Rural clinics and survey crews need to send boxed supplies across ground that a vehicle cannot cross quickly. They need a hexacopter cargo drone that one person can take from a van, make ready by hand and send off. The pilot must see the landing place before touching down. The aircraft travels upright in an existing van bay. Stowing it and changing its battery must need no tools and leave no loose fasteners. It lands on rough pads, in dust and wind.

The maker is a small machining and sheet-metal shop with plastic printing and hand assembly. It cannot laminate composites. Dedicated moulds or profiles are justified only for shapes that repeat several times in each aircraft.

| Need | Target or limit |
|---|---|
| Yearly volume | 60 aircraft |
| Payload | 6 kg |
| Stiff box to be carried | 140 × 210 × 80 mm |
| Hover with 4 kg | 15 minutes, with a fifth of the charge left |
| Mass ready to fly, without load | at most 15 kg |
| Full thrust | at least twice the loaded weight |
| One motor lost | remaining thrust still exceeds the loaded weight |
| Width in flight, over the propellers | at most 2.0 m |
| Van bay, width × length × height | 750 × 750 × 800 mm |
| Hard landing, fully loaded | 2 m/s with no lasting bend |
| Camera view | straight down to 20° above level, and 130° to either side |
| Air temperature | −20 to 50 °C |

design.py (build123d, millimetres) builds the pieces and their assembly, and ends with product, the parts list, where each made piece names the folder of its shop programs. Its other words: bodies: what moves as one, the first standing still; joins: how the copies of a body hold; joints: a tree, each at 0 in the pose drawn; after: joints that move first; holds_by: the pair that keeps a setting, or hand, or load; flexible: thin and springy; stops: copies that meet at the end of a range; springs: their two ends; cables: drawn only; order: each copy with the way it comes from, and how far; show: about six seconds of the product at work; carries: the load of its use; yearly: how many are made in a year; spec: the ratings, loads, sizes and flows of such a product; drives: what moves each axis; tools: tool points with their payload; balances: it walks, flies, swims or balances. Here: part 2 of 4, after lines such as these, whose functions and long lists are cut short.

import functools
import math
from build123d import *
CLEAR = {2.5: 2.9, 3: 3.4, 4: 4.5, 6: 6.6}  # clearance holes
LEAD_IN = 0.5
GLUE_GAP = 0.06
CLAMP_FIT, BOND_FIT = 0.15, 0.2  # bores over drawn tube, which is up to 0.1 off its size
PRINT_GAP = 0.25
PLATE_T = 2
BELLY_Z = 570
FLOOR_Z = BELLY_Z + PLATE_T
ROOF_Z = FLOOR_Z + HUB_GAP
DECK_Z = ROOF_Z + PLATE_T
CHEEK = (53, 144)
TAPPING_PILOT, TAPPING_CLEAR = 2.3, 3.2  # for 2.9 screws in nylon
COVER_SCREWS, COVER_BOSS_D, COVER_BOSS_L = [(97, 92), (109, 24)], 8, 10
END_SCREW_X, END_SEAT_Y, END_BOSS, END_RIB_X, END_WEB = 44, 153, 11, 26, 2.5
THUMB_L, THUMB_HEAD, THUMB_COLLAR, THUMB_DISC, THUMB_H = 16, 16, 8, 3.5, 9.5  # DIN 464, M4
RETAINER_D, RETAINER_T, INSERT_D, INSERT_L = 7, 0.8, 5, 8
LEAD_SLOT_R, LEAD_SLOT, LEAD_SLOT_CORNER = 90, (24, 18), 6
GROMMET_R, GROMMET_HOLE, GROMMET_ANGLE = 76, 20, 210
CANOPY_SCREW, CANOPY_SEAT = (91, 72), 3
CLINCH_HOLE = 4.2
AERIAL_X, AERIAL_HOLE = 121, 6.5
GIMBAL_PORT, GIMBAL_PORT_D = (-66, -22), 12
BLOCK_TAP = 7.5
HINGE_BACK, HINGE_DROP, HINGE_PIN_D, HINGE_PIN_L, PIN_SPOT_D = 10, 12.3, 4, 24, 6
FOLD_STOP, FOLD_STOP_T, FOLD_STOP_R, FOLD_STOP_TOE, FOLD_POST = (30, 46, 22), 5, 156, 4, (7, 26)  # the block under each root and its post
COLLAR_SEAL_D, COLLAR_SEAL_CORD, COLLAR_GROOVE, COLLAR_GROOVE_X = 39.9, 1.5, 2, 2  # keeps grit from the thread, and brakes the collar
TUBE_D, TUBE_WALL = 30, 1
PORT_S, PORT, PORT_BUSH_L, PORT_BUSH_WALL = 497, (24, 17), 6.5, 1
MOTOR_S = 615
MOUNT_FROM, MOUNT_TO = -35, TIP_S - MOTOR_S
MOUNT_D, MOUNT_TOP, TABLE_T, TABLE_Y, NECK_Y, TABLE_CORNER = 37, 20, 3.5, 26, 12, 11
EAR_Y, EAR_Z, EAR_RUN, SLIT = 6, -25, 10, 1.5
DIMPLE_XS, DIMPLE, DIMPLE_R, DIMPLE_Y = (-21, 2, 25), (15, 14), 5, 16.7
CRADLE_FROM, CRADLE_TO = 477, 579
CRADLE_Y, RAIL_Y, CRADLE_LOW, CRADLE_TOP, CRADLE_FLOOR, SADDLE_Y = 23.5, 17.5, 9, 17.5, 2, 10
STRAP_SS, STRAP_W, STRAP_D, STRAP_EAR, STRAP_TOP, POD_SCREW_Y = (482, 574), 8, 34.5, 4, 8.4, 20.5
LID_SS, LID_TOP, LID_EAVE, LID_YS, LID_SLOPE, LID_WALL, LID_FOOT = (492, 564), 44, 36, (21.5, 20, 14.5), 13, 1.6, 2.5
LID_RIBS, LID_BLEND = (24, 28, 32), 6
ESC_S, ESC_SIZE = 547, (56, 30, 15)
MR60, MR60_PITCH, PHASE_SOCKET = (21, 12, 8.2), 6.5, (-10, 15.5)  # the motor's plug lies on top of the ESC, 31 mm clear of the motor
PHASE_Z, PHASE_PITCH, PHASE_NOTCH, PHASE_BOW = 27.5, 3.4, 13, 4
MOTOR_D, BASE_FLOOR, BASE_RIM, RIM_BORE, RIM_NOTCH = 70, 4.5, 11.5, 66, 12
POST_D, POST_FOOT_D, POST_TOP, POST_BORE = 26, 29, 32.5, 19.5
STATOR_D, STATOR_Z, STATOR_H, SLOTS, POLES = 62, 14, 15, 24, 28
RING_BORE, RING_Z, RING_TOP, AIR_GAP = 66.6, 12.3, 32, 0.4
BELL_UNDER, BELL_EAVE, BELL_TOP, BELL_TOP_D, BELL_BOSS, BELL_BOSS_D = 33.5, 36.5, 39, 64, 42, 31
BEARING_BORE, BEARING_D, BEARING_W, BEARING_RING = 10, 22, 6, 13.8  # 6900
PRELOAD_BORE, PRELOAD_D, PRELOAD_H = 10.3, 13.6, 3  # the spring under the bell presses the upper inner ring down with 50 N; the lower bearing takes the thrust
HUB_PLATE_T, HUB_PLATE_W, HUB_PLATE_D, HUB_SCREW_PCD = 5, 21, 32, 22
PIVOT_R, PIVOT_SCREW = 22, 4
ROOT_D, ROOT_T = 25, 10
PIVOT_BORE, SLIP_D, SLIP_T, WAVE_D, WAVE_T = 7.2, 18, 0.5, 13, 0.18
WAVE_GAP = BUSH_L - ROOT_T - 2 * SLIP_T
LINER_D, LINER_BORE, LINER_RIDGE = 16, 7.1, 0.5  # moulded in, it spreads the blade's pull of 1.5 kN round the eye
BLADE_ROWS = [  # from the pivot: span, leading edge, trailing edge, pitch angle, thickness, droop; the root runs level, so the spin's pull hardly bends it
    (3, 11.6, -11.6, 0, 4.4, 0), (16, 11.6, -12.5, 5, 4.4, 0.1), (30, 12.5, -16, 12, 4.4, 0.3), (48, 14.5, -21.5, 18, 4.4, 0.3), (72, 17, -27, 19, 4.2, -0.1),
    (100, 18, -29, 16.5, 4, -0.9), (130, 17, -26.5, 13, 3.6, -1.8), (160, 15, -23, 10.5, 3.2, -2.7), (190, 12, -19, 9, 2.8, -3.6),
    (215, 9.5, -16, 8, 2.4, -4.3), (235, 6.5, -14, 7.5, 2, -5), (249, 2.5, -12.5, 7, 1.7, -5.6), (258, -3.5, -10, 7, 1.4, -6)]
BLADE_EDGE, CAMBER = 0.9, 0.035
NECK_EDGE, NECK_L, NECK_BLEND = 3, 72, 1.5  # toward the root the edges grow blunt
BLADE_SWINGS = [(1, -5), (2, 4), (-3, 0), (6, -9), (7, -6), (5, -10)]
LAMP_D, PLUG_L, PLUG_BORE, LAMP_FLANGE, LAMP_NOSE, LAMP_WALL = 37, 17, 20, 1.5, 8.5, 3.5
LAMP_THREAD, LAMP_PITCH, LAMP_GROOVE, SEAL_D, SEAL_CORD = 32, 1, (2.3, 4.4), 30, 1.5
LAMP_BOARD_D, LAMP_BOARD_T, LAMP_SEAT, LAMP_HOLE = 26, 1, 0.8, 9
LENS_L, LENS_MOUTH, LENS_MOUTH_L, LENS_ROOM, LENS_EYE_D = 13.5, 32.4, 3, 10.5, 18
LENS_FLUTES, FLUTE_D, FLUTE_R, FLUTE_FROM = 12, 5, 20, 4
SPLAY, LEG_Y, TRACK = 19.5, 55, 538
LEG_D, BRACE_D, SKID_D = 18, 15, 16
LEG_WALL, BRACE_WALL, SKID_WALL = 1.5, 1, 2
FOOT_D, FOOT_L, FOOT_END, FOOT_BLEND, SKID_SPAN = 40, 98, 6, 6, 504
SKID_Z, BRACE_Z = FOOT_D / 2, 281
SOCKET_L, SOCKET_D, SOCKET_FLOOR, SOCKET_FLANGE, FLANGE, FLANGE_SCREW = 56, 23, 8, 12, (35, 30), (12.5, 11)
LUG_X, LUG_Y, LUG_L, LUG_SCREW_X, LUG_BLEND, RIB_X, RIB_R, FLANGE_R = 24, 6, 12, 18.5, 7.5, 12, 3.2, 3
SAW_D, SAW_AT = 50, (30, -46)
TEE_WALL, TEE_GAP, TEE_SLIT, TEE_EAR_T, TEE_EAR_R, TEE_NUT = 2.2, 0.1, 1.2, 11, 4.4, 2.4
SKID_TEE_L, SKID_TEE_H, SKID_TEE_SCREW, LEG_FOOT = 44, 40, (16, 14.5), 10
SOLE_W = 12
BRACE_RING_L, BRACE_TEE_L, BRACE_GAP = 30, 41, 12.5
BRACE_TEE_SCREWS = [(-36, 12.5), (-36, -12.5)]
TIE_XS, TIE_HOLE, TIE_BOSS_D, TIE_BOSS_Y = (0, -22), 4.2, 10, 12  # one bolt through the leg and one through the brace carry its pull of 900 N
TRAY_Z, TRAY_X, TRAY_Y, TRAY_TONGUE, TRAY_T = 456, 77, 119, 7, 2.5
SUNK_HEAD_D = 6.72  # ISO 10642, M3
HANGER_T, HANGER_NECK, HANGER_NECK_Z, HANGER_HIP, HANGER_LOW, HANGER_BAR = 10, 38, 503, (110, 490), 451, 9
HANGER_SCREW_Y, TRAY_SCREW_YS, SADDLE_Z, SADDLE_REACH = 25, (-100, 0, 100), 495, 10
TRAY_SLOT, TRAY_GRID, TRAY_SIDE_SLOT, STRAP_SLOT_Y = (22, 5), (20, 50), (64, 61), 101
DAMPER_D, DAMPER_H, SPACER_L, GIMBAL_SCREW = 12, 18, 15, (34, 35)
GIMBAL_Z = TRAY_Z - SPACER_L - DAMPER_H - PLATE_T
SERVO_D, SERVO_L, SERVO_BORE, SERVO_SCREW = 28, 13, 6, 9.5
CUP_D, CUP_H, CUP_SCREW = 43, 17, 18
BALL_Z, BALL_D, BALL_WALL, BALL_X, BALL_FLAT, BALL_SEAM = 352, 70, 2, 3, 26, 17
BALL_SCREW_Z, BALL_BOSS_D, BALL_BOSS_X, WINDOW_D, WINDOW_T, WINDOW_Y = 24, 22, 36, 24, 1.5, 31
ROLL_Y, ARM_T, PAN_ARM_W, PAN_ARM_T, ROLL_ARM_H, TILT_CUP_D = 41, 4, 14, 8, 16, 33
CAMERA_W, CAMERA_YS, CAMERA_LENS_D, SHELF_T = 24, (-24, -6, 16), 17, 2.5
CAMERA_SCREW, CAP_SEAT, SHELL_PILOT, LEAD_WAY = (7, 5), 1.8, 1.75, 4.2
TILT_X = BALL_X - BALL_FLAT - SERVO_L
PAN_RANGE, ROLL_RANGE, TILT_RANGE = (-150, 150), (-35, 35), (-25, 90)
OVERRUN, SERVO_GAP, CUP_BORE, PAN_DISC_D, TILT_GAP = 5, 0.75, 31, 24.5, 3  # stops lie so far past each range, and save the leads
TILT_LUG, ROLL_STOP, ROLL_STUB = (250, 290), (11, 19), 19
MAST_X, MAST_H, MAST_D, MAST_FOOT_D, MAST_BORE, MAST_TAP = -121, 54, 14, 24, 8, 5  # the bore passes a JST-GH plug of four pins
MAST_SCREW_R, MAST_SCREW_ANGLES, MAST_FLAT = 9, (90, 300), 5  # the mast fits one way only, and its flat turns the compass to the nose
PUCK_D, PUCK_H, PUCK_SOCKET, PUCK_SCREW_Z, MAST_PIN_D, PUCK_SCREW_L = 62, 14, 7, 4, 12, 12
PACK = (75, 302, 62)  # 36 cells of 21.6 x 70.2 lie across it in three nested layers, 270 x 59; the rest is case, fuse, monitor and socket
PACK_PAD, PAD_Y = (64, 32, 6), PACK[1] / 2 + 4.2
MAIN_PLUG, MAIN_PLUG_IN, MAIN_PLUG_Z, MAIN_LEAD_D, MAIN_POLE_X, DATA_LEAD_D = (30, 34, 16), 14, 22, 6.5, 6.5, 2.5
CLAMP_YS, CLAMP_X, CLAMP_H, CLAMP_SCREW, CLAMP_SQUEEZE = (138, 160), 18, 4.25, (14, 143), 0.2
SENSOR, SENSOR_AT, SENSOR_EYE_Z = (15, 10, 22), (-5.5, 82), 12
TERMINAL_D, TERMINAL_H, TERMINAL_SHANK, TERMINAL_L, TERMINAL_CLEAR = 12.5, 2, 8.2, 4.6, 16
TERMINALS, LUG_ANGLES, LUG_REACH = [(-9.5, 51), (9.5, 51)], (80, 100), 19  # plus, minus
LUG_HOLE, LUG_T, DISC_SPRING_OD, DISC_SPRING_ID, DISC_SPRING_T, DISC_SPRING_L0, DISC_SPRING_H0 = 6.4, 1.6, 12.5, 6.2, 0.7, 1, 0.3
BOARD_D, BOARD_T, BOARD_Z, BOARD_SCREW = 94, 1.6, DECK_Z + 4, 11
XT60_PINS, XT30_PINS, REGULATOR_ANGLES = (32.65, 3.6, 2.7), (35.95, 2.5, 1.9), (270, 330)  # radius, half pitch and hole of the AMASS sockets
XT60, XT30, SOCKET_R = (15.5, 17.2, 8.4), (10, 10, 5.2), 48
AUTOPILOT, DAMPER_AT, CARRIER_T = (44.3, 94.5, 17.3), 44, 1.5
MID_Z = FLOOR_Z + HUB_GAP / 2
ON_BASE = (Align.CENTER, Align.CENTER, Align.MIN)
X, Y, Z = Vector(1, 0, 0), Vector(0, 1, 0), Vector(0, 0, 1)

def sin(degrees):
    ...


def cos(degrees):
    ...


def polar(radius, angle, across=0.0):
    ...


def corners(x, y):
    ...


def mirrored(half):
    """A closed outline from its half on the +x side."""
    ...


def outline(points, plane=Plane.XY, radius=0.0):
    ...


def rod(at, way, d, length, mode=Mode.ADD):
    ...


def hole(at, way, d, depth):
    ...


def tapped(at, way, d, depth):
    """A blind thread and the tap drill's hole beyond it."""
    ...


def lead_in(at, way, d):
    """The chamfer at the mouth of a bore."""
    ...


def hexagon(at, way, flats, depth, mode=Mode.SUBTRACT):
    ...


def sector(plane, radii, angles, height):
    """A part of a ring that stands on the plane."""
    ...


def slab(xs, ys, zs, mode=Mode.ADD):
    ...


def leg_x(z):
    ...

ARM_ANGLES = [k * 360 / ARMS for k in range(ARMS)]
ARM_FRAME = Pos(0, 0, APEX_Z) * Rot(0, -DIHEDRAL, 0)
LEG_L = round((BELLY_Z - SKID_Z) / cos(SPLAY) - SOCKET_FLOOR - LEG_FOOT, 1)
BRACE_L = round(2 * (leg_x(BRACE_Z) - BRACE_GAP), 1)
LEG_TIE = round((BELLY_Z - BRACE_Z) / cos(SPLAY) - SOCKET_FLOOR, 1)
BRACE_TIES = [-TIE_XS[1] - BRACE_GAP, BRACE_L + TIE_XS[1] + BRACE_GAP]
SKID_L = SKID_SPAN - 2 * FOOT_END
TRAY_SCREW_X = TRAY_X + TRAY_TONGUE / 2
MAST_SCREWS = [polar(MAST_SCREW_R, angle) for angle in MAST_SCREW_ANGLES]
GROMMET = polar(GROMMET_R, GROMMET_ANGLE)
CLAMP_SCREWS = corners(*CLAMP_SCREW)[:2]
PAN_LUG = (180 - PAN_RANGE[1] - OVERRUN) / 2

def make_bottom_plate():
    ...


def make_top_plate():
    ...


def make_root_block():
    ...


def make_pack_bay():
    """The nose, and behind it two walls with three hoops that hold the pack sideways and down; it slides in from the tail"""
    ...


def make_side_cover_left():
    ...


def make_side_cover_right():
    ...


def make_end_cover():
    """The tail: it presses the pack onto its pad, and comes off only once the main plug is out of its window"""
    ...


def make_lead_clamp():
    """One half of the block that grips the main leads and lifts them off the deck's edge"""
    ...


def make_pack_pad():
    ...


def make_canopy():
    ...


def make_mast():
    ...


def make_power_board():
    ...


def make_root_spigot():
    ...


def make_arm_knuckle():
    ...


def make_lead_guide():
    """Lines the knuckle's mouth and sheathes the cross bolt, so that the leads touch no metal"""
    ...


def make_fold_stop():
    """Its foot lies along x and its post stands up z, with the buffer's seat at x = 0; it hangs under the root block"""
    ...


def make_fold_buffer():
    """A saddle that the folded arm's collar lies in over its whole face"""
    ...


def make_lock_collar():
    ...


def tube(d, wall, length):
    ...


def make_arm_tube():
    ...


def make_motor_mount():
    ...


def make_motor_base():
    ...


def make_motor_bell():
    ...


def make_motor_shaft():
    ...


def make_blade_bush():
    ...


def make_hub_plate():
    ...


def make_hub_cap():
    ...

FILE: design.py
def camber_line(row, hand):
    """Points from the leading to the trailing edge: span, across, height, and half the thickness there."""
    x, lead, trail, angle, thick, droop = row
    edge, points = BLADE_EDGE + (NECK_EDGE - BLADE_EDGE) * max(1 - x / NECK_L, 0), []
    for t in (0, 0.04, 0.12, 0.3, 0.5, 0.75, 1):
        y = lead + (trail - lead) * t
        rise = y * sin(angle) / cos(angle) + 4 * CAMBER * (lead - trail) * t * (1 - t) * min(angle / 7, 1)
        points.append((x, hand * y, droop + rise, (edge + (thick - edge) * 2.6 * math.sqrt(t) * (1 - t)) / 2))
    return points


def liner_skin():
    """Its ridge keys it in the eye."""
    r, h, c = LINER_D / 2, ROOT_T / 2, LINER_RIDGE
    return [(r, -h), (r, -3 * c), (r + c, -c), (r + c, c), (r, 3 * c), (r, h)]


def liner_profile():
    bore, h, c = LINER_BORE / 2, ROOT_T / 2, 0.3
    return [(bore, c - h), (bore + c, -h), *liner_skin(), (bore + c, h), (bore, h - c)]


def make_blade_liner():
    with BuildPart() as liner:
        revolve(outline(liner_profile(), Plane.XZ))
    return liner.part


def blade(hand):
    """hand 1 lifts when it turns anticlockwise, seen from above, and -1 clockwise."""
    r, h, draft = ROOT_D / 2, ROOT_T / 2, 0.15
    with BuildPart() as piece:
        for row in BLADE_ROWS:
            line = camber_line(row, hand)
            back, face = [[(y, z + side * t) for _, y, z, t in line] for side in (1, -1)]
            with BuildSketch(Plane.YZ.offset(row[0])):
                with BuildLine():
                    Spline(*back)
                    Line(back[-1], face[-1])
                    Spline(*face)
                    Line(face[0], back[0])
                make_face()
        loft()
        revolve(outline([(0, -h), (r - draft, -h), (r, 0), (r - draft, h), (0, h)], Plane.XZ))
        fillet(piece.edges(Select.NEW), NECK_BLEND)
        revolve(outline([(0, -h), *liner_skin(), (0, h)], Plane.XZ), mode=Mode.SUBTRACT)
    return piece.part


def make_blade_ccw():
    return blade(1)


def make_blade_cw():
    return blade(-1)


def cradle_section():
    with BuildSketch() as section:
        under = CRADLE_TOP - CRADLE_FLOOR
        Polygon(*mirrored([(SADDLE_Y, CRADLE_LOW), (SADDLE_Y, under), (RAIL_Y, under), (RAIL_Y, CRADLE_LOW), (CRADLE_Y, CRADLE_LOW), (CRADLE_Y, CRADLE_TOP)]), align=None)
        Circle(TUBE_D / 2, mode=Mode.SUBTRACT)
        fillet(section.vertices(), 0.5)
    return section.sketch


def make_esc_cradle():
    with BuildPart() as cradle:
        extrude(Plane.YZ * cradle_section(), CRADLE_TO - CRADLE_FROM)
        with BuildSketch():
            with Locations((PORT_S - CRADLE_FROM, 0)):
                SlotOverall(*PORT)
        extrude(amount=CRADLE_TOP, mode=Mode.SUBTRACT)
        for stations, d in ((STRAP_SS, 3), (LID_SS, 2.5)):
            for s in stations:
                for side in (1, -1):
                    hole((s - CRADLE_FROM, side * POD_SCREW_Y, 0), Z, d, CRADLE_TOP)
    return cradle.part


def make_port_bush():
    """Keeps the leads off the edges of cradle and tube, and keys the two together"""
    length, width = [size - 2 * PRINT_GAP for size in PORT]
    with BuildPart() as bush:
        with BuildSketch():
            SlotOverall(length + 4, width + 4)
        extrude(amount=1.2)
        with BuildSketch():
            SlotOverall(length, width)
        extrude(amount=-PORT_BUSH_L)
        with BuildSketch():
            SlotOverall(length - 2 * PORT_BUSH_WALL, width - 2 * PORT_BUSH_WALL)
        extrude(amount=PORT_BUSH_L, both=True, mode=Mode.SUBTRACT)
        fillet(bush.faces().sort_by(Axis.Z)[-1].inner_wires()[0].edges(), 0.8)
    return bush.part


def strap_section():
    with BuildSketch() as section:
        Circle(STRAP_D / 2)
        Polygon(*mirrored([(STRAP_D / 2, 0), (STRAP_D / 2, STRAP_TOP - STRAP_EAR), (CRADLE_Y + 0.5, STRAP_TOP - STRAP_EAR), (CRADLE_Y + 0.5, STRAP_TOP)]), align=None)
        with Locations((0, STRAP_TOP)):
            Rectangle(2 * STRAP_D, STRAP_D, align=(Align.CENTER, Align.MIN), mode=Mode.SUBTRACT)
        Circle(TUBE_D / 2, mode=Mode.SUBTRACT)
        Rectangle(TUBE_D, TUBE_D, align=(Align.CENTER, Align.MIN), mode=Mode.SUBTRACT)
    return section.sketch


def make_esc_strap():
    with BuildPart() as strap:
        extrude(Plane.YZ * strap_section(), STRAP_W / 2, both=True)
        for side in (1, -1):
            hole((0, side * POD_SCREW_Y, STRAP_TOP), -Z, CLEAR[3], STRAP_EAR)
    return strap.part


def lid_body(wall):
    foot, eave, top = [y - wall for y in LID_YS]
    length, low, high = CRADLE_TO - CRADLE_FROM, CRADLE_TOP, LID_TOP - wall
    with BuildPart() as body:
        extrude(outline(mirrored([(foot, low), (eave, LID_EAVE - wall / 2), (top + wall / 2, high)]), Plane.YZ), length)
        extrude(outline([(wall, low), (length - wall, low), (length - wall, LID_EAVE - wall), (length - LID_SLOPE - wall / 2, high),
                         (LID_SLOPE + wall / 2, high), (wall, LID_EAVE - wall)], Plane.XZ), CRADLE_Y, both=True, mode=Mode.INTERSECT)
        fillet(body.edges().filter_by(lambda edge: edge.center().Z > LID_EAVE - wall - 0.5), LID_BLEND - wall)
    return body.part


def make_esc_cover():
    length, low = CRADLE_TO - CRADLE_FROM, CRADLE_TOP
    screws = [(s - CRADLE_FROM, side * POD_SCREW_Y) for s in LID_SS for side in (1, -1)]
    with BuildPart() as room:
        add(lid_body(LID_WALL))
        for x, y in screws:
            hole((x, y, low), Z, 8.6, LID_TOP)
    with BuildPart() as cover:
        add(lid_body(0))
        slab((0, length), (-CRADLE_Y, CRADLE_Y), (low, low + LID_FOOT))
        for z in LID_RIBS:
            y = LID_YS[0] + (LID_YS[1] - LID_YS[0]) * (z - low) / (LID_EAVE - low) + 0.7
            slab((screws[0][0] + 6, screws[-1][0] - 6), (-y, y), (z - 0.6, z + 0.6))
        add(room.part, mode=Mode.SUBTRACT)
        for x, y in screws:
            hole((x, y, low), Z, CLEAR[2.5], LID_TOP)
            hole((x, y, low + LID_FOOT), Z, 5.6, LID_TOP)
        with BuildSketch(Plane.YZ.offset(length)):  # open below, so that the cover lifts off the phase leads
            with Locations((0, low)):
                RectangleRounded(PHASE_NOTCH, 2 * (PHASE_Z + 2.2 - low), 2)
        extrude(amount=-2 * LID_WALL, mode=Mode.SUBTRACT)
    return cover.part


def holder_profile():
    plug, r, thread, root, c = TUBE_D / 2 - TUBE_WALL - 0.1, LAMP_D / 2, LAMP_THREAD / 2, SEAL_D / 2, LEAD_IN
    seat, floor, back = LAMP_BOARD_D / 2 + 0.4, LAMP_NOSE - LAMP_SEAT, LAMP_NOSE - LAMP_WALL
    return [(-PLUG_L, PLUG_BORE / 2), (-PLUG_L, plug - c), (c - PLUG_L, plug), (0, plug), (0, r), (LAMP_FLANGE, r), (LAMP_FLANGE, thread),
            (LAMP_GROOVE[0], thread), (LAMP_GROOVE[0], root), (LAMP_GROOVE[1], root), (LAMP_GROOVE[1], thread), (LAMP_NOSE - c, thread),
            (LAMP_NOSE, thread - c), (LAMP_NOSE, seat), (floor, seat), (floor, LAMP_HOLE / 2), (back, LAMP_HOLE / 2), (back, PLUG_BORE / 2)]


def make_lamp_holder():
    with BuildPart() as holder:
        revolve(outline(holder_profile()), Axis.X)
        hole((DIMPLE_XS[-1] - MOUNT_TO, -TUBE_D, 0), Y, 3, 2 * TUBE_D)
    return holder.part


def lens_profile():
    r, mouth, thread, eye = LAMP_D / 2, LENS_MOUTH / 2, LAMP_THREAD / 2, LENS_EYE_D / 2
    return [(0, mouth + 0.4), (0, r), (LENS_L - 4, r), (LENS_L - 1, r - 2), (LENS_L - 1, eye + 1), (LENS_L, eye), (LENS_L, 0), (LENS_ROOM, 0),
            (LENS_ROOM, thread), (LENS_MOUTH_L, thread), (LENS_MOUTH_L, mouth), (0.8, mouth)]


def make_lamp_lens():
    with BuildPart() as lens:
        revolve(outline(lens_profile()), Axis.X)
        with BuildSketch(Plane.YZ.offset(FLUTE_FROM)):
            with PolarLocations(FLUTE_R, LENS_FLUTES):
                Circle(FLUTE_D / 2)
        extrude(amount=LENS_L, mode=Mode.SUBTRACT)
    return lens.part


def make_lamp_board():
    with BuildPart() as board:
        Cylinder(LAMP_BOARD_D / 2, LAMP_BOARD_T, align=ON_BASE)
    return board.part


# ---------------------------------------------------------------- undercarriage and tray


def socket_section():
    with BuildSketch() as section:
        Circle(SOCKET_D / 2)
        Rectangle(LUG_X, 2 * LUG_Y, align=(Align.MIN, Align.CENTER))
        fillet(section.vertices().filter_by(lambda v: 0 < v.X < SOCKET_D / 2 and abs(v.Y) > 1), LUG_BLEND)
    return section.sketch


def make_leg_socket():
    up = Vector(sin(SPLAY), 0, cos(SPLAY))
    with BuildPart() as socket:
        extrude(Plane.XY.offset(-SOCKET_L) * socket_section(), SOCKET_L - SOCKET_FLANGE)
        with BuildSketch(Plane.XZ):
            with Locations((RIB_X, -SOCKET_FLANGE)):
                RectangleRounded(2 * LUG_X, SOCKET_L - LUG_L - SOCKET_FLANGE, RIB_R, align=(Align.MIN, Align.MAX))
        extrude(amount=SOCKET_D, both=True, mode=Mode.SUBTRACT)
        with BuildSketch(Plane.XY.offset(-SOCKET_FLANGE)):
            RectangleRounded(*FLANGE, FLANGE_R)
        extrude(amount=2 * SOCKET_FLANGE)
        split(bisect_by=Plane((0, 0, 0), z_dir=-up))
        hole((0, 0, -SOCKET_FLOOR), -Z, LEG_D + CLAMP_FIT, SOCKET_L)
        lead_in((0, 0, -SOCKET_L), Z, LEG_D + CLAMP_FIT)
        with BuildSketch(Plane.XZ):
            with Locations((SAW_AT[0], SAW_AT[1] - SOCKET_L / 2)):
                SlotCenterToCenter(SOCKET_L, SAW_D, rotation=90)
        extrude(amount=SLIT / 2, both=True, mode=Mode.SUBTRACT)
        hole((LUG_SCREW_X, 0, LUG_L / 2 - SOCKET_L), Y, CLEAR[4], LUG_Y)
        hole((LUG_SCREW_X, 0, LUG_L / 2 - SOCKET_L), -Y, 4, LUG_Y)
        for x, y in corners(*FLANGE_SCREW):
            tapped((x * cos(SPLAY), y, -x * sin(SPLAY)), -up, 3, BLOCK_TAP)
    return socket.part


def make_leg_tube():
    with BuildPart() as leg:
        add(tube(LEG_D, LEG_WALL, LEG_L))
        hole((LEG_TIE, -LEG_D, 0), Y, TIE_HOLE, 2 * LEG_D)
    return leg.part


def make_brace_tube():
    with BuildPart() as brace:
        add(tube(BRACE_D, BRACE_WALL, BRACE_L))
        for x in BRACE_TIES:
            hole((x, -BRACE_D, 0), Y, TIE_HOLE, 2 * BRACE_D)
    return brace.part


def make_skid_tube():
    return tube(SKID_D, SKID_WALL, SKID_L)


def pinch_holes(x, z):
    """For an M3 screw along y and its trapped nut."""
    hole((x, -TEE_EAR_T, z), Y, CLEAR[3], 2 * TEE_EAR_T)
    hole((x, -TEE_EAR_T / 2, z), -Y, 6.2, TEE_EAR_T)
    hexagon((x, TEE_EAR_T / 2 - TEE_NUT, z), Y, 5.7, TEE_EAR_T)


def make_skid_tee():
    """The skid runs along x, the leg up z."""
    x, z = SKID_TEE_SCREW
    with BuildPart() as tee:
        rod((-SKID_TEE_L / 2, 0, 0), X, SKID_D + 2 * TEE_WALL, SKID_TEE_L)
        with Locations(Rot(SPLAY, 0, 0)):  # the sole lies level, backed by the skid
            Box(SKID_TEE_L, SOLE_W, SKID_D / 2 + TEE_WALL + TEE_GAP, align=(Align.CENTER, Align.CENTER, Align.MAX))
        rod((0, 0, 2), Z, LEG_D + 2 * TEE_WALL, SKID_TEE_H - 2)
        extrude(outline(mirrored([(x + TEE_EAR_R + 1, 0), (x + TEE_EAR_R + 1, z + 2), (LEG_D / 2 - 2, SKID_TEE_H - 4)]), Plane.XZ, 2), TEE_EAR_T / 2, both=True)
        hole((-SKID_TEE_L, 0, 0), X, SKID_D + TEE_GAP, 2 * SKID_TEE_L)
        hole((0, 0, LEG_FOOT), Z, LEG_D + TEE_GAP, SKID_TEE_H)
        lead_in((0, 0, SKID_TEE_H), -Z, LEG_D + TEE_GAP)
        for side in (1, -1):
            lead_in((side * SKID_TEE_L / 2, 0, 0), -side * X, SKID_D + TEE_GAP)
        slab((-SKID_TEE_L, SKID_TEE_L), (-TEE_SLIT / 2, TEE_SLIT / 2), (0, SKID_TEE_H), Mode.SUBTRACT)
        for side in (1, -1):
            pinch_holes(side * x, z)
    return tee.part


def make_brace_tee():
    """The brace leaves toward -x."""
    up = Vector(-sin(SPLAY), 0, cos(SPLAY))
    with BuildPart() as tee:
        rod(up * -BRACE_RING_L / 2, up, LEG_D + 2 * TEE_WALL, BRACE_RING_L)
        rod((0, 0, 0), -X, BRACE_D + 2 * TEE_WALL, BRACE_TEE_L)
        with BuildSketch(Plane.XZ):
            for x, z in BRACE_TEE_SCREWS:
                with Locations((x, z / 2)):
                    SlotCenterToCenter(abs(z), 2 * TEE_EAR_R, rotation=90)
        extrude(amount=TEE_EAR_T / 2, both=True)
        for x in TIE_XS:
            rod((x, -TIE_BOSS_Y, 0), Y, TIE_BOSS_D, 2 * TIE_BOSS_Y)
            hole((x, -TIE_BOSS_Y, 0), Y, TIE_HOLE, 2 * TIE_BOSS_Y)
        hole(up * -BRACE_RING_L, up, LEG_D + TEE_GAP, 2 * BRACE_RING_L)
        hole((LEAD_IN - BRACE_GAP, 0, 0), -X, BRACE_D + TEE_GAP, BRACE_TEE_L)
        lead_in(up * -BRACE_RING_L / 2, up, LEG_D + TEE_GAP)
        lead_in((-BRACE_TEE_L, 0, 0), X, BRACE_D + TEE_GAP)
        slab((-2 * BRACE_TEE_L, 0), (-TEE_SLIT / 2, TEE_SLIT / 2), (-BRACE_RING_L, BRACE_RING_L), Mode.SUBTRACT)
        for x, z in BRACE_TEE_SCREWS:
            pinch_holes(x, z)
    return tee.part


def make_skid_foot():
    with BuildPart() as foot:
        Cylinder(FOOT_D / 2, FOOT_L, align=ON_BASE)
        fillet(foot.edges().filter_by(GeomType.CIRCLE), FOOT_BLEND)
        hole((0, 0, 0), Z, SKID_D - 0.5, FOOT_L - FOOT_END)
    return foot.part


def tray_outline():
    with BuildSketch() as sketch:
        RectangleRounded(2 * (TRAY_X + TRAY_TONGUE), 2 * TRAY_Y, 2)
        with GridLocations(*TRAY_GRID, 5, 4):
            SlotOverall(*TRAY_SLOT, rotation=90, mode=Mode.SUBTRACT)
        with Locations(*corners(*TRAY_SIDE_SLOT)):
            SlotOverall(16, 5, rotation=90, mode=Mode.SUBTRACT)
        with Locations((0, STRAP_SLOT_Y), (0, -STRAP_SLOT_Y)):
            SlotOverall(27, 4, mode=Mode.SUBTRACT)
        with Locations(*[(side * TRAY_SCREW_X, y) for side in (1, -1) for y in TRAY_SCREW_YS]):
            Circle(CLEAR[3] / 2, mode=Mode.SUBTRACT)
    return sketch.sketch


def make_tray():
    with BuildPart() as tray:
        extrude(tray_outline(), TRAY_T)
        with Locations(*[(x, y, TRAY_T) for x, y in corners(*GIMBAL_SCREW)]):
            CounterSinkHole(CLEAR[3] / 2, SUNK_HEAD_D / 2, counter_sink_angle=90)
    return tray.part


def make_tray_hanger():
    """Stands with its inner face on x = 0 and the tray's underside at z = 0."""
    top, neck, low, (hip_y, hip), bar = BELLY_Z - TRAY_Z, HANGER_NECK_Z - TRAY_Z, HANGER_LOW - TRAY_Z, HANGER_HIP, HANGER_BAR
    hip, saddle, up = hip - TRAY_Z, SADDLE_Z - TRAY_Z, Vector(-sin(SPLAY), 0, cos(SPLAY))
    with BuildPart() as hanger:
        extrude(outline(mirrored([(TRAY_Y, low), (TRAY_Y, 10), (hip_y, hip), (HANGER_NECK, neck), (HANGER_NECK, top)]), Plane.YZ, 3), HANGER_T)
        windows = [mirrored([(HANGER_NECK - bar, neck + 2), (HANGER_NECK - bar, top - 12)]), mirrored([(HANGER_NECK - bar, 13), (HANGER_NECK - bar, neck - 7)])]
        windows += [[(side * y, z) for y, z in ((HANGER_NECK, 13), (hip_y - 2, 13), (hip_y - 7, hip - 8), (HANGER_NECK, neck - 13))] for side in (1, -1)]
        for window in windows:
            extrude(outline(window, Plane.YZ, 4), HANGER_T, mode=Mode.SUBTRACT)
        for side in (1, -1):  # saddles that steady it against the legs
            slab((HANGER_T, HANGER_T + SADDLE_REACH), (side * LEG_Y - 7, side * LEG_Y + 7), (saddle - 4, saddle + 4))
            hole(Vector(leg_x(SADDLE_Z) - TRAY_X, side * LEG_Y, saddle) - up * 20, up, LEG_D + 2 * PRINT_GAP, 40)
            hole((HANGER_T / 2, side * HANGER_SCREW_Y, top), -Z, 4, 8)
        slab((0, TRAY_TONGUE + PRINT_GAP), (-TRAY_Y, TRAY_Y), (0, TRAY_T + PRINT_GAP), Mode.SUBTRACT)
        for y in TRAY_SCREW_YS:
            hole((TRAY_TONGUE / 2, y, low), Z, TAPPING_CLEAR, -low)
            hole((TRAY_TONGUE / 2, y, 0), Z, TAPPING_PILOT, 15)
    return hanger.part


# ---------------------------------------------------------------- gimbal


def servo_holes(at, way, across, thickness, bore=SERVO_BORE):
    """The cable's way and two screw holes in a face that a gimbal motor lies on, with room for the heads behind it."""
    hole(at, way, bore, thickness + 8)
    for side in (1, -1):
        spot = Vector(at) + across * side * SERVO_SCREW
        hole(spot, way, CLEAR[2.5], thickness)
        hole(spot + way * thickness, way, 5.2, 8)


def make_gimbal_plate():
    with BuildPart() as plate:
        with BuildSketch():
            Circle(CUP_D / 2 + 4)
            for side in (1, -1):
                SlotCenterToCenter(2 * math.hypot(*GIMBAL_SCREW), 18, rotation=side * math.degrees(math.atan2(*GIMBAL_SCREW[::-1])))
            with Locations(*corners(*GIMBAL_SCREW)):
                Circle(CLEAR[3] / 2, mode=Mode.SUBTRACT)
            with Locations((SERVO_SCREW, 0), (-SERVO_SCREW, 0), (CUP_SCREW, 0), (-CUP_SCREW, 0)):
                Circle(CLEAR[2.5] / 2, mode=Mode.SUBTRACT)
            Circle(SERVO_BORE / 2 + 2.5, mode=Mode.SUBTRACT)
        extrude(amount=PLATE_T)
    return plate.part


def make_pan_cup():
    r, bore = CUP_D / 2, CUP_BORE / 2
    with BuildPart() as cup:
        revolve(outline([(bore, 0), (r, 0), (r, 6 - CUP_H), (bore + 1.5, -CUP_H), (bore, -CUP_H)], Plane.XZ))
        sector(Plane.XY.offset(-CUP_H), (PAN_DISC_D / 2 + SERVO_GAP, bore + 1), (270 - PAN_LUG, 270 + PAN_LUG), CUP_H - SERVO_L - SERVO_GAP)  # pan stop
        for side in (1, -1):
            hole((side * CUP_SCREW, 0, 0), -Z, SHELL_PILOT, 7)
    return cup.part


def make_pan_arm():
    """Stands about the ball's centre: it reaches from the pan motor round the back of the ball."""
    top, front = GIMBAL_Z - SERVO_L - BALL_Z, ROLL_Y + SERVO_L
    back, neck, under = front + PAN_ARM_T, top - 7, top - 16
    with BuildPart() as arm:
        extrude(outline([(-7, top - 1), (7, top - 1), (11, neck), (back - 26, neck), (back, neck - 26), (back, 0), (front, 0), (front, under - 19),
                         (front - 19, under), (-7, under)], Plane.YZ, 3), PAN_ARM_W / 2, both=True)
        rod((0, 0, top), -Z, PAN_DISC_D, 3)
        sector(Plane.XY.offset(top - 3), (PAN_DISC_D / 2 - 1, CUP_BORE / 2 - SERVO_GAP), (90 - PAN_LUG, 90 + PAN_LUG), 3)  # pan stop
        slab((-ROLL_STOP[0] / 2, ROLL_STOP[0] / 2), (ROLL_Y - ARM_T, front), (SERVO_D / 2 + SERVO_GAP, ROLL_STOP[1]))  # roll stop
        rod((0, front, 0), Y, SERVO_D + 2, PAN_ARM_T)
        servo_holes((0, 0, top), -Z, X, 3)
        servo_holes((0, front, 0), Y, X, 3)
        extrude(outline([(0, under + 2), (front - 18, under + 2), (front + 2, under - 18), (front + 2, 0), (back + 2, 0), (back + 2, neck + 0.5), (0, neck + 0.5)], Plane.YZ),
                2.5, both=True, mode=Mode.SUBTRACT)  # trough for the lead
    return arm.part


def make_roll_arm():
    outer, rim, back = TILT_X - ARM_T, TILT_X + SERVO_L - TILT_GAP, ROLL_Y - 0.5
    with BuildPart() as arm:
        extrude(outline([(ROLL_STUB, back), (outer + 17, back), (outer, back - 17), (outer, 12), (outer + 9, 12), (outer + 9, 17), (outer + 20, back - 12),
                         (outer + 34, back - ARM_T), (ROLL_STUB, back - ARM_T)], radius=1), ROLL_ARM_H / 2, both=True)
        rod((0, ROLL_Y, 0), -Y, SERVO_D, ARM_T + 0.5)
        rod((outer, 0, 0), X, TILT_CUP_D, rim - outer)
        hole((TILT_X, 0, 0), X, SERVO_D + 2 * SERVO_GAP, SERVO_L)
        sector(Plane.YZ.offset(rim), (SERVO_D / 2 + SERVO_GAP, TILT_CUP_D / 2), TILT_LUG, TILT_GAP - SERVO_GAP)  # tilt stop
        servo_holes((0, ROLL_Y, 0), -Y, Z, 2.5)
        servo_holes((TILT_X, 0, 0), -X, Z, 2.5)
        slab((outer, 0), (0, ROLL_Y), (-LEAD_WAY / 2, LEAD_WAY / 2), Mode.SUBTRACT)  # way for the leads
    return arm.part

def make_camera_ball():
    r = BALL_D / 2
    with BuildPart() as room:
        Sphere(r - BALL_WALL, rotation=(0, 90, 0))
        slab((3 - BALL_FLAT, r), (4 - WINDOW_Y, r), (-r, r), Mode.INTERSECT)
        for side in (1, -1):
            slab((BALL_SEAM - 9, BALL_SEAM), (-3, 3), (side * (BALL_SCREW_Z - 3), side * r), Mode.SUBTRACT)
    with BuildPart() as ball:
        Sphere(r, rotation=(0, 90, 0))
        slab((-BALL_FLAT, BALL_SEAM), (-WINDOW_Y, r), (-r, r), Mode.INTERSECT)
        add(room.part, mode=Mode.SUBTRACT)
        sector(Plane.YZ.offset(SERVO_GAP - TILT_GAP - BALL_FLAT), (SERVO_D / 2 + SERVO_GAP, TILT_CUP_D / 2),
               (TILT_LUG[1] - 360 - TILT_RANGE[0] + OVERRUN, TILT_LUG[0] - TILT_RANGE[1] - OVERRUN), TILT_GAP - SERVO_GAP)  # tilt stop
        hole((0, -WINDOW_Y, 0), Y, WINDOW_D + 0.4, WINDOW_T)
        hole((0, -WINDOW_Y, 0), Y, WINDOW_D - 5, 6)
        servo_holes((-BALL_FLAT, 0, 0), X, Y, 3)
        for side in (1, -1):
            hole((BALL_SEAM, 0, side * BALL_SCREW_Z), -X, SHELL_PILOT, 7)
    return ball.part


def make_ball_cap():
    r, under = BALL_D / 2, -CAMERA_W / 2
    with BuildPart() as room:
        Sphere(r - BALL_WALL, rotation=(0, 90, 0))
        for side in (1, -1):
            slab((0, r), (-4, 4), (side * (BALL_SCREW_Z - 4), side * r), Mode.SUBTRACT)
        slab((0, r), (CAMERA_YS[1], CAMERA_YS[2] - 2), (under - SHELF_T, under), Mode.SUBTRACT)
    with BuildPart() as cap:
        Sphere(r, rotation=(0, 90, 0))
        slab((BALL_SEAM, r + 1), (-r, r), (-r, r), Mode.INTERSECT)
        rod((r - 4, 0, 0), X, BALL_BOSS_D, BALL_BOSS_X - r + 4)
        add(room.part, mode=Mode.SUBTRACT)
        slab((under, BALL_SEAM), (CAMERA_YS[1], CAMERA_YS[2] - 2), (under - SHELF_T, under))
        for side in (1, -1):
            hole((BALL_SEAM, 0, side * BALL_SCREW_Z), X, 2.5, r)
            hole((BALL_SEAM + CAP_SEAT, 0, side * BALL_SCREW_Z), X, 4.6, r)
            hole((side * CAMERA_SCREW[0], CAMERA_SCREW[1], under), -Z, CLEAR[2.5], SHELF_T)
    return cap.part


# ---------------------------------------------------------------- bought parts


def cap_screw(d, length):
    with BuildPart() as screw:
        head = {2.5: 4.5, 3: 5.5, 4: 7}[d]
        Cylinder(head / 2, d, align=ON_BASE)
        rod((0, 0, 0), -Z, d, length)
        hexagon((0, 0, d), -Z, {2.5: 2, 3: 2.5, 4: 3}[d], d * 0.55)
    return screw.part


def button_screw(d, length):
    r, h = {2.5: 4.7, 3: 5.7, 4: 7.6, 6: 10.5}[d] / 2, 0.55 * d
    with BuildPart() as screw:
        revolve(outline([(0, -length), (d / 2, -length), (d / 2, 0), (r, 0), (r, 0.15 * h), (0.8 * r, 0.65 * h), (0.45 * r, h), (0, h)], Plane.XZ))
        hexagon((0, 0, h), -Z, {2.5: 1.5, 3: 2, 4: 2.5, 6: 4}[d], 0.6 * h)
    return screw.part


def sunk_screw(length):
    r = SUNK_HEAD_D / 2
    with BuildPart() as screw:
        revolve(outline([(0, -length), (1.5, -length), (1.5, 1.5 - r), (r, 0), (0, 0)], Plane.XZ))
        hexagon((0, 0, 0), -Z, 2, 1.1)
    return screw.part


def make_thumb_screw():
    with BuildPart() as screw:
        rod((0, 0, THUMB_H), -Z, THUMB_HEAD, THUMB_DISC)
        with Locations((0, 0, THUMB_H)), PolarLocations(THUMB_HEAD / 2, 46):  # straight knurl
            Box(0.6, 0.6, 2 * THUMB_DISC, rotation=(0, 0, 45), mode=Mode.SUBTRACT)
        rod((0, 0, 0), Z, THUMB_COLLAR, THUMB_H - THUMB_DISC)
        rod((0, 0, 0), -Z, 4, THUMB_L)
    return screw.part


def tapping_screw(d, length):
    r, h = 0.95 * d, 0.8 * d
    with BuildPart() as screw:
        revolve(outline([(0, -length), (0.1 * d, -length), (d / 2, 0.8 * d - length), (d / 2, 0), (r, 0), (r, 0.55 * h), (0.65 * r, h), (0, h)], Plane.XZ))
        for w, l in ((0.25 * d, d), (d, 0.25 * d)):
            slab((-w / 2, w / 2), (-l / 2, l / 2), (h / 2, h), Mode.SUBTRACT)
    return screw.part


def nut(d, flats, height, collar=0.0):
    with BuildPart() as piece:
        hexagon((0, 0, 0), Z, flats, height, Mode.ADD)
        if collar:
            rod((0, 0, height), Z, flats - 0.3, collar)
        hole((0, 0, 0), Z, d, height + collar)
    return piece.part


def ring(bore, d, height, z=0.0):
    with BuildPart() as piece:
        rod((0, 0, z), Z, d, height)
        hole((0, 0, z), Z, bore, height)
    return piece.part


def make_clinch_nut():
    with BuildPart() as piece:
        rod((0, 0, 0), Z, 6.3, 1.5)
        rod((0, 0, 0), -Z, CLINCH_HOLE, 0.9)
        hole((0, 0, -1), Z, 3, 3)
    return piece.part


def make_set_screw():
    with BuildPart() as screw:
        rod((0, 0, 0), -Z, 3, PUCK_SCREW_L)
        hexagon((0, 0, 0), -Z, 1.5, 2)
    return screw.part


def make_hinge_pin():
    with BuildPart() as pin:
        Cylinder(HINGE_PIN_D / 2, HINGE_PIN_L, align=ON_BASE)
        chamfer(pin.edges().filter_by(GeomType.CIRCLE), 0.4)
    return pin.part


def make_wave_washer():
    """Three waves, at its working height."""
    wave = (WAVE_GAP - WAVE_T) / 2
    rims = [Edge.make_spline([(*polar(d / 2, a), wave + wave * cos(3 * a)) for a in range(0, 360, 10)], periodic=True) for d in (PIVOT_BORE, WAVE_D)]
    with BuildPart() as washer:
        extrude(Face.make_surface_from_curves(*rims), amount=WAVE_T, dir=Z)
    return washer.part


def o_ring(bore, cord):
    with BuildPart() as seal:
        Torus((bore + cord) / 2, cord / 2)
    return seal.part


def make_slot_liner():
    (length, width), r = LEAD_SLOT, LEAD_SLOT_CORNER
    with BuildPart() as liner:
        with BuildSketch(Plane.XY, Plane.XY.offset(-PLATE_T - 1)):
            RectangleRounded(length + 3, width + 3, r + 1.5)
        extrude(amount=1)
        with BuildSketch():
            RectangleRounded(length, width, r)
        extrude(amount=-PLATE_T)
        with BuildSketch():
            RectangleRounded(length - 2, width - 2, r - 1)
        extrude(amount=2 * PLATE_T, both=True, mode=Mode.SUBTRACT)
    return liner.part


def rubber_grommet(d, bore, flange):
    with BuildPart() as grommet:
        with Locations((0, 0, 1), (0, 0, -PLATE_T - 1)):
            Cylinder(flange / 2, 2)
        fillet(grommet.edges().filter_by(GeomType.CIRCLE), 0.8)
        rod((0, 0, 0), -Z, d, PLATE_T)
        hole((0, 0, 2), -Z, bore, PLATE_T + 4)
    return grommet.part


def stator_section():
    with BuildSketch() as section:
        Circle(STATOR_D / 2)
        with PolarLocations(0, SLOTS):
            Polygon((18, 1.1), (29.8, 2.7), (29.8, 0.7), (32, 0.7), (32, -0.7), (29.8, -0.7), (29.8, -2.7), (18, -1.1), align=None, mode=Mode.SUBTRACT)
        Circle(POST_D / 2, mode=Mode.SUBTRACT)
    return section.sketch


def make_stator_stack():
    with BuildPart() as stack:
        extrude(Plane.XY.offset(STATOR_Z) * stator_section(), STATOR_H)
    return stack.part


def make_stator_winding():
    with BuildPart() as coils:
        with BuildSketch(Plane.XY.offset(STATOR_Z - 3)):
            with PolarLocations(0, SLOTS, start_angle=180 / SLOTS):
                Polygon((19, 2.3), (29, 3.6), (29, -3.6), (19, -2.3), align=None)
        extrude(amount=STATOR_H + 6)
        add(make_stator_stack(), mode=Mode.SUBTRACT)
        add(ring(36, 42, 2, STATOR_Z - 3.5))
        slab((-24, -19), (-5.5, 5.5), (PHASE_Z - MOUNT_TOP - 2, STATOR_Z - 2))
    return coils.part


def make_magnet_ring():
    with BuildPart() as rotor:
        add(ring(RING_BORE, MOTOR_D, RING_TOP - RING_Z, RING_Z))
        with BuildSketch(Plane.XY.offset(STATOR_Z)):
            with PolarLocations(STATOR_D / 2 + AIR_GAP, POLES):
                Rectangle(2.2, 5.6, align=(Align.MIN, Align.CENTER))
        extrude(amount=STATOR_H)
    return rotor.part


def make_esc():
    (l, w, h), (x, z), socket = ESC_SIZE, PHASE_SOCKET, power_socket(MR60)
    with BuildPart() as esc:
        Box(l, w, 5, align=ON_BASE)
        for side in (1, -1):
            rod((-l / 2 + 8, side * 7.5, h - 5.5), X, 11, 22)
        slab((-l / 2, x), (-MR60[0] / 2, MR60[0] / 2), (0, z))
        add(Pos(x, 0, z) * socket)
        with Locations((12, 0, 5)):
            with GridLocations(8, 9, 2, 3):
                Box(6, 6, 1.5, align=ON_BASE)
    return esc.part


def housing(size, radius=2.0):
    with BuildPart() as unit:
        Box(*size, align=ON_BASE)
        fillet(unit.edges().filter_by(Axis.Z), radius)
        chamfer(unit.edges().group_by(Axis.Z)[-1], radius / 3)
    return unit.part


def main_plug_key(grip=0.0):
    w, h = MAIN_PLUG[0] / 2 - 2 + grip, MAIN_PLUG[2] / 2 - 2
    return outline([(-w, -h), (w - 3, -h), (w, 3 - h), (w, h - 3), (w - 3, h), (-w, h)], Plane.XZ)


def make_pack():
    """It lies on z = 0 and reaches from its socket's face toward -y."""
    w, l, h = PACK
    with BuildPart() as pack:
        slab((-w / 2, w / 2), (-l, 0), (0, h))
        fillet(pack.edges().filter_by(Axis.Y), 6)
        chamfer(pack.faces().sort_by(Axis.Y)[0].edges(), 1.5)
        extrude(Pos(0, 0, MAIN_PLUG_Z) * main_plug_key(), MAIN_PLUG_IN, dir=-Y, mode=Mode.SUBTRACT)
        slab((-20, 20), (0, -8), (h - 19, h - 7), Mode.SUBTRACT)  # grip
        slab((-20, 20), (-2.5, -8), (h - 19, h - 3), Mode.SUBTRACT)
        for n in range(4):  # the webbing handle, folded into the grip
            near, side = 2.3 * n - 8, (-1) ** n
            slab((-17, 17), (near, near + 2), (h - 18, h - 8))
            if n:
                slab((side * 15, side * 17), (near - 1, near + 1), (h - 18, h - 8))
    return pack.part


def make_main_plug():
    w, l, h = MAIN_PLUG
    with BuildPart() as plug:
        slab((-w / 2, w / 2), (0, l), (-h / 2, h / 2))
        fillet(plug.edges().filter_by(Axis.Y), 3)
        extrude(main_plug_key(0.02), MAIN_PLUG_IN, dir=-Y)
    return plug.part


def make_current_sensor():
    with BuildPart() as sensor:
        Box(*SENSOR, align=ON_BASE)
        hole((0, -SENSOR[1] / 2, SENSOR_EYE_Z), Y, 8, SENSOR[1])
    return sensor.part


def make_main_terminal():
    """Its flange stands on the board, and lifts the lug clear of it."""
    with BuildPart() as terminal:
        rod((0, 0, 0), Z, TERMINAL_D, TERMINAL_H)
        rod((0, 0, 0), -Z, TERMINAL_SHANK, TERMINAL_L)
        hole((0, 0, TERMINAL_H), -Z, 6, TERMINAL_H + TERMINAL_L)
    return terminal.part


def power_socket(size):
    """AMASS board socket; it opens toward +x."""
    w, l, h = size
    with BuildPart() as socket:
        slab((-l, 0), (-w / 2, w / 2), (0, h))
        extrude(plug_key(size), -7, mode=Mode.SUBTRACT)
    return socket.part


def plug_key(size, grip=0.0):
    w, h = size[0] / 2 - 1 + grip, size[2] - 1
    return outline([(-w, 1), (w - 1.5, 1), (w, 2.2), (w, h - 1.2), (w - 1.5, h), (-w, h)], Plane.YZ)


def power_plug(size):
    w, _, h = size
    with BuildPart() as plug:
        slab((0, 12), (-w / 2, w / 2), (0, h))
        extrude(plug_key(size, 0.02), -7)
    return plug.part


def make_cable_lug():
    with BuildPart() as lug:
        with BuildSketch():
            Circle(LUG_HOLE)
            Rectangle(9, 8, align=(Align.MIN, Align.CENTER))
            Circle(LUG_HOLE / 2, mode=Mode.SUBTRACT)
        extrude(amount=LUG_T)
        rod((LUG_REACH, 0, 3.5), -X, 7, 11)
    return lug.part


def make_disc_spring_disc():
    with BuildPart() as disc:
        with BuildSketch(Plane.XZ):
            Polygon((DISC_SPRING_OD / 2, 0), (DISC_SPRING_OD / 2, DISC_SPRING_T), (DISC_SPRING_ID / 2, DISC_SPRING_L0), (DISC_SPRING_ID / 2, DISC_SPRING_H0), align=None)
            fillet(vertices(), 0.12 * DISC_SPRING_T)
        revolve(axis=Axis.Z)
    return disc.part


def make_damper():
    r = DAMPER_D / 2
    with BuildPart() as damper:
        revolve(outline([(0, 0), (r - 1.5, 0), (r - 1.5, 3), (r, 6), (r, DAMPER_H - 6), (r - 1.5, DAMPER_H - 3), (r - 1.5, DAMPER_H), (0, DAMPER_H)], Plane.XZ))
        hole((0, 0, 0), Z, 3, 6)
        hole((0, 0, DAMPER_H), -Z, 3, 6)
    return damper.part


def make_spacer():
    with BuildPart() as spacer:
        hexagon((0, 0, 0), Z, 5.5, SPACER_L, Mode.ADD)
        rod((0, 0, 0), -Z, 3, 5)
        hole((0, 0, SPACER_L), -Z, 3, 8)
    return spacer.part


def make_gnss_antenna():
    r = PUCK_D / 2
    with BuildPart() as puck:
        with BuildSketch(Plane.XZ) as section:
            Polygon((0, 0), (r - 12, 0), (r, 3), (r, 9), (r - 7, PUCK_H - 2), (r - 8, PUCK_H), (0, PUCK_H), align=None)
            fillet(section.vertices().filter_by(lambda v: v.X > r - 1), 3)
        revolve()
        hole((0, 0, 0), Z, MAST_PIN_D, PUCK_SOCKET + 0.5)
        slab((-MAST_D / 2, MAST_D / 2), (-MAST_FLAT - GLUE_GAP, -MAST_D / 2), (0, PUCK_SOCKET + 0.5))
        hole((0, 0, PUCK_SCREW_Z), -Y, 3, r)
    return puck.part


def make_aerial():
    with BuildPart() as aerial:
        revolve(outline([(0, 7), (3.15, 7), (3.15, 0), (4.5, 0), (4.5, -10), (3, -14), (2.5, -56), (1.5, -58), (0, -58)], Plane.XZ))
    return aerial.part


def make_gimbal_stator():
    with BuildPart() as stator:
        rod((0, 0, 0), Z, SERVO_D, 4.5)
        rod((0, 0, 0), Z, SERVO_D - 6, SERVO_L - 4.5)
        hole((0, 0, 0), Z, SERVO_BORE, SERVO_L)
        for side in (1, -1):
            hole((side * SERVO_SCREW, 0, 0), Z, 2.5, 4.2)
    return stator.part


def make_gimbal_rotor():
    with BuildPart() as rotor:
        rod((0, 0, 5), Z, SERVO_D, SERVO_L - 5)
        hole((0, 0, 5), Z, SERVO_D - 5.9, SERVO_L - 9.45)
        hole((0, 0, 0), Z, SERVO_BORE, SERVO_L)
        for side in (1, -1):
            hole((side * SERVO_SCREW, 0, SERVO_L), -Z, 2.5, 4.2)
    return rotor.part


def make_camera():
    w, (front, face, back) = CAMERA_W / 2, CAMERA_YS
    with BuildPart() as camera:
        slab((-w, w), (face, back), (-w, w))
        rod((0, face, 0), -Y, CAMERA_LENS_D, face - front)
        hole((0, front, 0), Y, CAMERA_LENS_D - 5, 1)
        for side in (1, -1):
            hole((side * CAMERA_SCREW[0], CAMERA_SCREW[1], -w), Z, 2.5, 5)
    return camera.part


def make_camera_window():
    with BuildPart() as window:
        Cylinder(WINDOW_D / 2, WINDOW_T, align=ON_BASE)
    return window.part


# ---------------------------------------------------------------- places


def at(point, way):
    """The place of a screw whose head bears at point and looks along way."""
    return Plane(point, z_dir=way).location


BOTH = (1, -1)
HALF_TURNS = [Rot(0, 0, 0), Rot(0, 0, 180)]
SPOKES = [Rot(0, 0, a) for a in ARM_ANGLES]
ARM_PLACES = [spoke * ARM_FRAME for spoke in SPOKES]
MOTORS = [arm * Pos(MOTOR_S, 0, MOUNT_TOP) for arm in ARM_PLACES]
ROTORS = [motor * Rot(0, 0, 90) for motor in MOTORS]
HUB_TOP = BELL_BOSS + HUB_PLATE_T
PIVOTS = [rotor * turn * Pos(PIVOT_R, 0, HUB_TOP) for rotor in ROTORS for turn in HALF_TURNS]
SWINGS = [swing for pair in BLADE_SWINGS for swing in pair]
BLADES = [pivot * Pos(0, 0, SLIP_T + ROOT_T / 2) * Rot(0, 0, swing) for pivot, swing in zip(PIVOTS, SWINGS)]
LEG_SPOTS = [turn * Pos(0, side * LEG_Y, 0) for turn in HALF_TURNS for side in BOTH]
LEGS = [spot * Pos(leg_x(BELLY_Z), 0, BELLY_Z) * Rot(0, -SPLAY, 0) for spot in LEG_SPOTS]
SKID_TEES = [spot * Pos(TRACK / 2, 0, SKID_Z) * Rot(0, -SPLAY, 0) * Rot(0, 0, 90) for spot in LEG_SPOTS]
BRACE_TEES = [spot * Pos(leg_x(BRACE_Z), 0, BRACE_Z) for spot in LEG_SPOTS]
TEE_SCREWS = [*[tee * Pos(side * SKID_TEE_SCREW[0], 0, SKID_TEE_SCREW[1]) for tee in SKID_TEES for side in BOTH],
              *[tee * Pos(x, 0, z) for tee in BRACE_TEES for x, z in BRACE_TEE_SCREWS]]
TIES = [tee * Pos(x, 0, 0) for x in TIE_XS for tee in BRACE_TEES]
BALL = Pos(BALL_X, 0, BALL_Z)
SERVOS = [Plane((0, 0, GIMBAL_Z), X, -Z).location, Plane((0, ROLL_Y + SERVO_L, BALL_Z), X, -Y).location, Plane((TILT_X, 0, BALL_Z), Z, X).location]
SERVO_BELLS = [servo * Rot(0, 0, turn) for servo, turn in zip(SERVOS, (0, 90, 90))]
SERVO_WALLS = [(PLATE_T, 3), (3, 2.5), (2.5, 3)]
BOARD_TOP = BOARD_Z + BOARD_T
AUTOPILOT_Z = DECK_Z + DAMPER_H + CARRIER_T
LUG_Z = BOARD_TOP + TERMINAL_H
LUGS = [Pos(x, y, LUG_Z) * Rot(0, 0, angle) for (x, y), angle in zip(TERMINALS, LUG_ANGLES)]
PHASE_PLUG = Pos(ESC_S + PHASE_SOCKET[0], 0, CRADLE_TOP + PHASE_SOCKET[1])
PLUG_Z, CLAMP_Z = FLOOR_Z + MAIN_PLUG_Z, DECK_Z + CLAMP_H
FOLD_STOPS = [spoke * Pos(FOLD_STOP_R, 0, BELLY_Z) * Rot(0, 180, 0) for spoke in SPOKES]
SMALL_SOCKETS = [Rot(0, 0, a) * Pos(SOCKET_R + 2, 0, BOARD_TOP) for a in REGULATOR_ANGLES]

if __name__ == "__main__":
    block, spigot, knuckle, collar, arm_tube = make_root_block(), make_root_spigot(), make_arm_knuckle(), make_lock_collar(), make_arm_tube()
    mount, base, bell, shaft = make_motor_mount(), make_motor_base(), make_motor_bell(), make_motor_shaft()
    stack, winding, magnets, phase_plug, blade_liner = make_stator_stack(), make_stator_winding(), make_magnet_ring(), power_plug(MR60), make_blade_liner()
    hub_plate, hub_cap, blade_ccw, blade_cw, blade_bush = make_hub_plate(), make_hub_cap(), make_blade_ccw(), make_blade_cw(), make_blade_bush()
    cradle, strap, esc_cover, esc, port_bush = make_esc_cradle(), make_esc_strap(), make_esc_cover(), make_esc(), make_port_bush()
    holder, lens, lamp_board, seal = make_lamp_holder(), make_lamp_lens(), make_lamp_board(), o_ring(SEAL_D, SEAL_CORD)
    collar_seal, liner, disc_spring = o_ring(COLLAR_SEAL_D, COLLAR_SEAL_CORD), make_slot_liner(), make_disc_spring_disc()
    socket, leg, brace, skid = make_leg_socket(), make_leg_tube(), make_brace_tube(), make_skid_tube()
    skid_tee, brace_tee, foot, hanger = make_skid_tee(), make_brace_tee(), make_skid_foot(), make_tray_hanger()
    left_cover, right_cover, guide, fold_stop, buffer = make_side_cover_left(), make_side_cover_right(), make_lead_guide(), make_fold_stop(), make_fold_buffer()
    terminal, lug, lead_clamp, damper, spacer = make_main_terminal(), make_cable_lug(), make_lead_clamp(), make_damper(), make_spacer()
    thumb_screw, retainer, bay_insert = make_thumb_screw(), ring(4, RETAINER_D, RETAINER_T), ring(4, INSERT_D, INSERT_L, -INSERT_L)
    aerial, hinge_pin, clinch_nut, servo_stator, servo_rotor = make_aerial(), make_hinge_pin(), make_clinch_nut(), make_gimbal_stator(), make_gimbal_rotor()
    xt60_socket, xt60_plug, xt30_socket, xt30_plug = power_socket(XT60), power_plug(XT60), power_socket(XT30), power_plug(XT30)
    outer_ring, inner_ring = ring(BEARING_RING, BEARING_D, BEARING_W), ring(BEARING_BORE, BEARING_RING, BEARING_W)
    preload_spring, thrust_washer, slip_washer, wave_washer = ring(PRELOAD_BORE, PRELOAD_D, PRELOAD_H), ring(4.3, 12, 1), ring(PIVOT_BORE, SLIP_D, SLIP_T), make_wave_washer()
    insert, standoff, aerial_nut = ring(3, 4, 6, -6), ring(3, CLINCH_HOLE, 6), nut(6.3, 8, 2.5)
    m3x6, m3x8, m4x8, m6x8, small_screw, pan_screw = button_screw(3, 6), button_screw(3, 8), button_screw(4, 8), button_screw(6, 8), button_screw(2.5, 6), button_screw(2.5, 5)
    m3x8_cap, m3x12, m3x40, m4x12, m3x8_sunk = cap_screw(3, 8), cap_screw(3, 12), cap_screw(3, 40), cap_screw(4, 12), sunk_screw(8)
    m3_nut, lock_nut, tie_nut, tie_bolt, pivot_screw = nut(3, 5.5, 2.4), nut(3, 5.5, 2.4, 1.6), nut(4, 7, 3.2, 1.8), button_screw(4, 30), button_screw(4, 12)
    tray_screw, cover_screw, shell_screw = tapping_screw(2.9, 16), tapping_screw(2.9, 9.5), tapping_screw(2.2, 6.5)

    assembly = Compound(children=[
        Pos(0, 0, BELLY_Z) * make_bottom_plate(),  # Bottom plate-1
        Pos(0, 0, ROOF_Z) * make_top_plate(),  # Top plate-1
        Pos(0, 0, MID_Z) * make_pack_bay(),  # Pack bay-1
        Pos(0, 0, DECK_Z) * make_canopy(),  # Canopy-1
        *[turn * Pos(0, 0, MID_Z) * left_cover for turn in HALF_TURNS],  # Side cover left
        *[turn * Pos(0, 0, MID_Z) * right_cover for turn in HALF_TURNS],  # Side cover right
        *[at((x, y, z), way) * cover_screw for z, way in ((BELLY_Z, -Z), (DECK_Z, Z)) for screw in COVER_SCREWS for x, y in corners(*screw)],  # Side cover screw
        Pos(0, 0, MID_Z) * Rot(0, 0, 180) * make_end_cover(),  # End cover-1
        Plane((0, -PAD_Y, FLOOR_Z + PACK[2] / 2), X, Y).location * make_pack_pad(),  # Pack pad-1
        *[at((side * END_SCREW_X, CHEEK[1], MID_Z), Y) * bay_insert for side in BOTH],  # Bay insert
        *[at((side * END_SCREW_X, END_SEAT_Y, MID_Z), Y) * thumb_screw for side in BOTH],  # End cover thumb screw
        *[at((side * END_SCREW_X, CHEEK[1], MID_Z), Y) * retainer for side in BOTH],  # Retaining washer
        *[at((x, y, ROOF_Z), -Z) * clinch_nut for x, y in corners(*CANOPY_SCREW)],  # Clinch nut
        *[Pos(x, y, DECK_Z + CANOPY_SEAT) * m3x8 for x, y in corners(*CANOPY_SCREW)],  # Canopy screw, thread lock
        Pos(MAST_X, 0, DECK_Z) * make_mast(),  # Mast-1
        Pos(MAST_X, 0, DECK_Z + MAST_H) * make_gnss_antenna(),  # GNSS antenna-1
        at((MAST_X, -MAST_FLAT - PUCK_SCREW_L, DECK_Z + MAST_H + PUCK_SCREW_Z), -Y) * make_set_screw(),  # Antenna screw-1
        *[at((MAST_X + x, y, ROOF_Z), -Z) * m3x6 for x, y in MAST_SCREWS],  # Mast screw, thread lock
        *[Pos(side * AERIAL_X, 0, BELLY_Z) * aerial for side in BOTH],  # Aerial
        *[Pos(side * AERIAL_X, 0, FLOOR_Z) * aerial_nut for side in BOTH],  # Aerial nut

        Pos(0, PACK[1] / 2, FLOOR_Z) * make_pack(),  # Battery pack-1
        Pos(0, PACK[1] / 2, PLUG_Z) * make_main_plug(),  # Main plug-1
        *[Pos(0, 0, CLAMP_Z) * Rot(0, turn, 0) * lead_clamp for turn in (0, 180)],  # Lead clamp
        *[Pos(x, y, CLAMP_Z + CLAMP_H) * m3x8 for x, y in CLAMP_SCREWS],  # Lead clamp screw, thread lock
        Pos(*SENSOR_AT, DECK_Z) * make_current_sensor(),  # Current sensor-1
        *[spoke * Pos(LEAD_SLOT_R, 0, DECK_Z) * liner for spoke in SPOKES],  # Slot grommet
        Pos(*GROMMET, DECK_Z) * rubber_grommet(GROMMET_HOLE, 15, 25),  # Grommet-1
        Pos(*GIMBAL_PORT, FLOOR_Z) * rubber_grommet(GIMBAL_PORT_D, 8, 16),  # Gimbal lead grommet-1
        Pos(0, 0, BOARD_Z) * make_power_board(),  # Power board-1
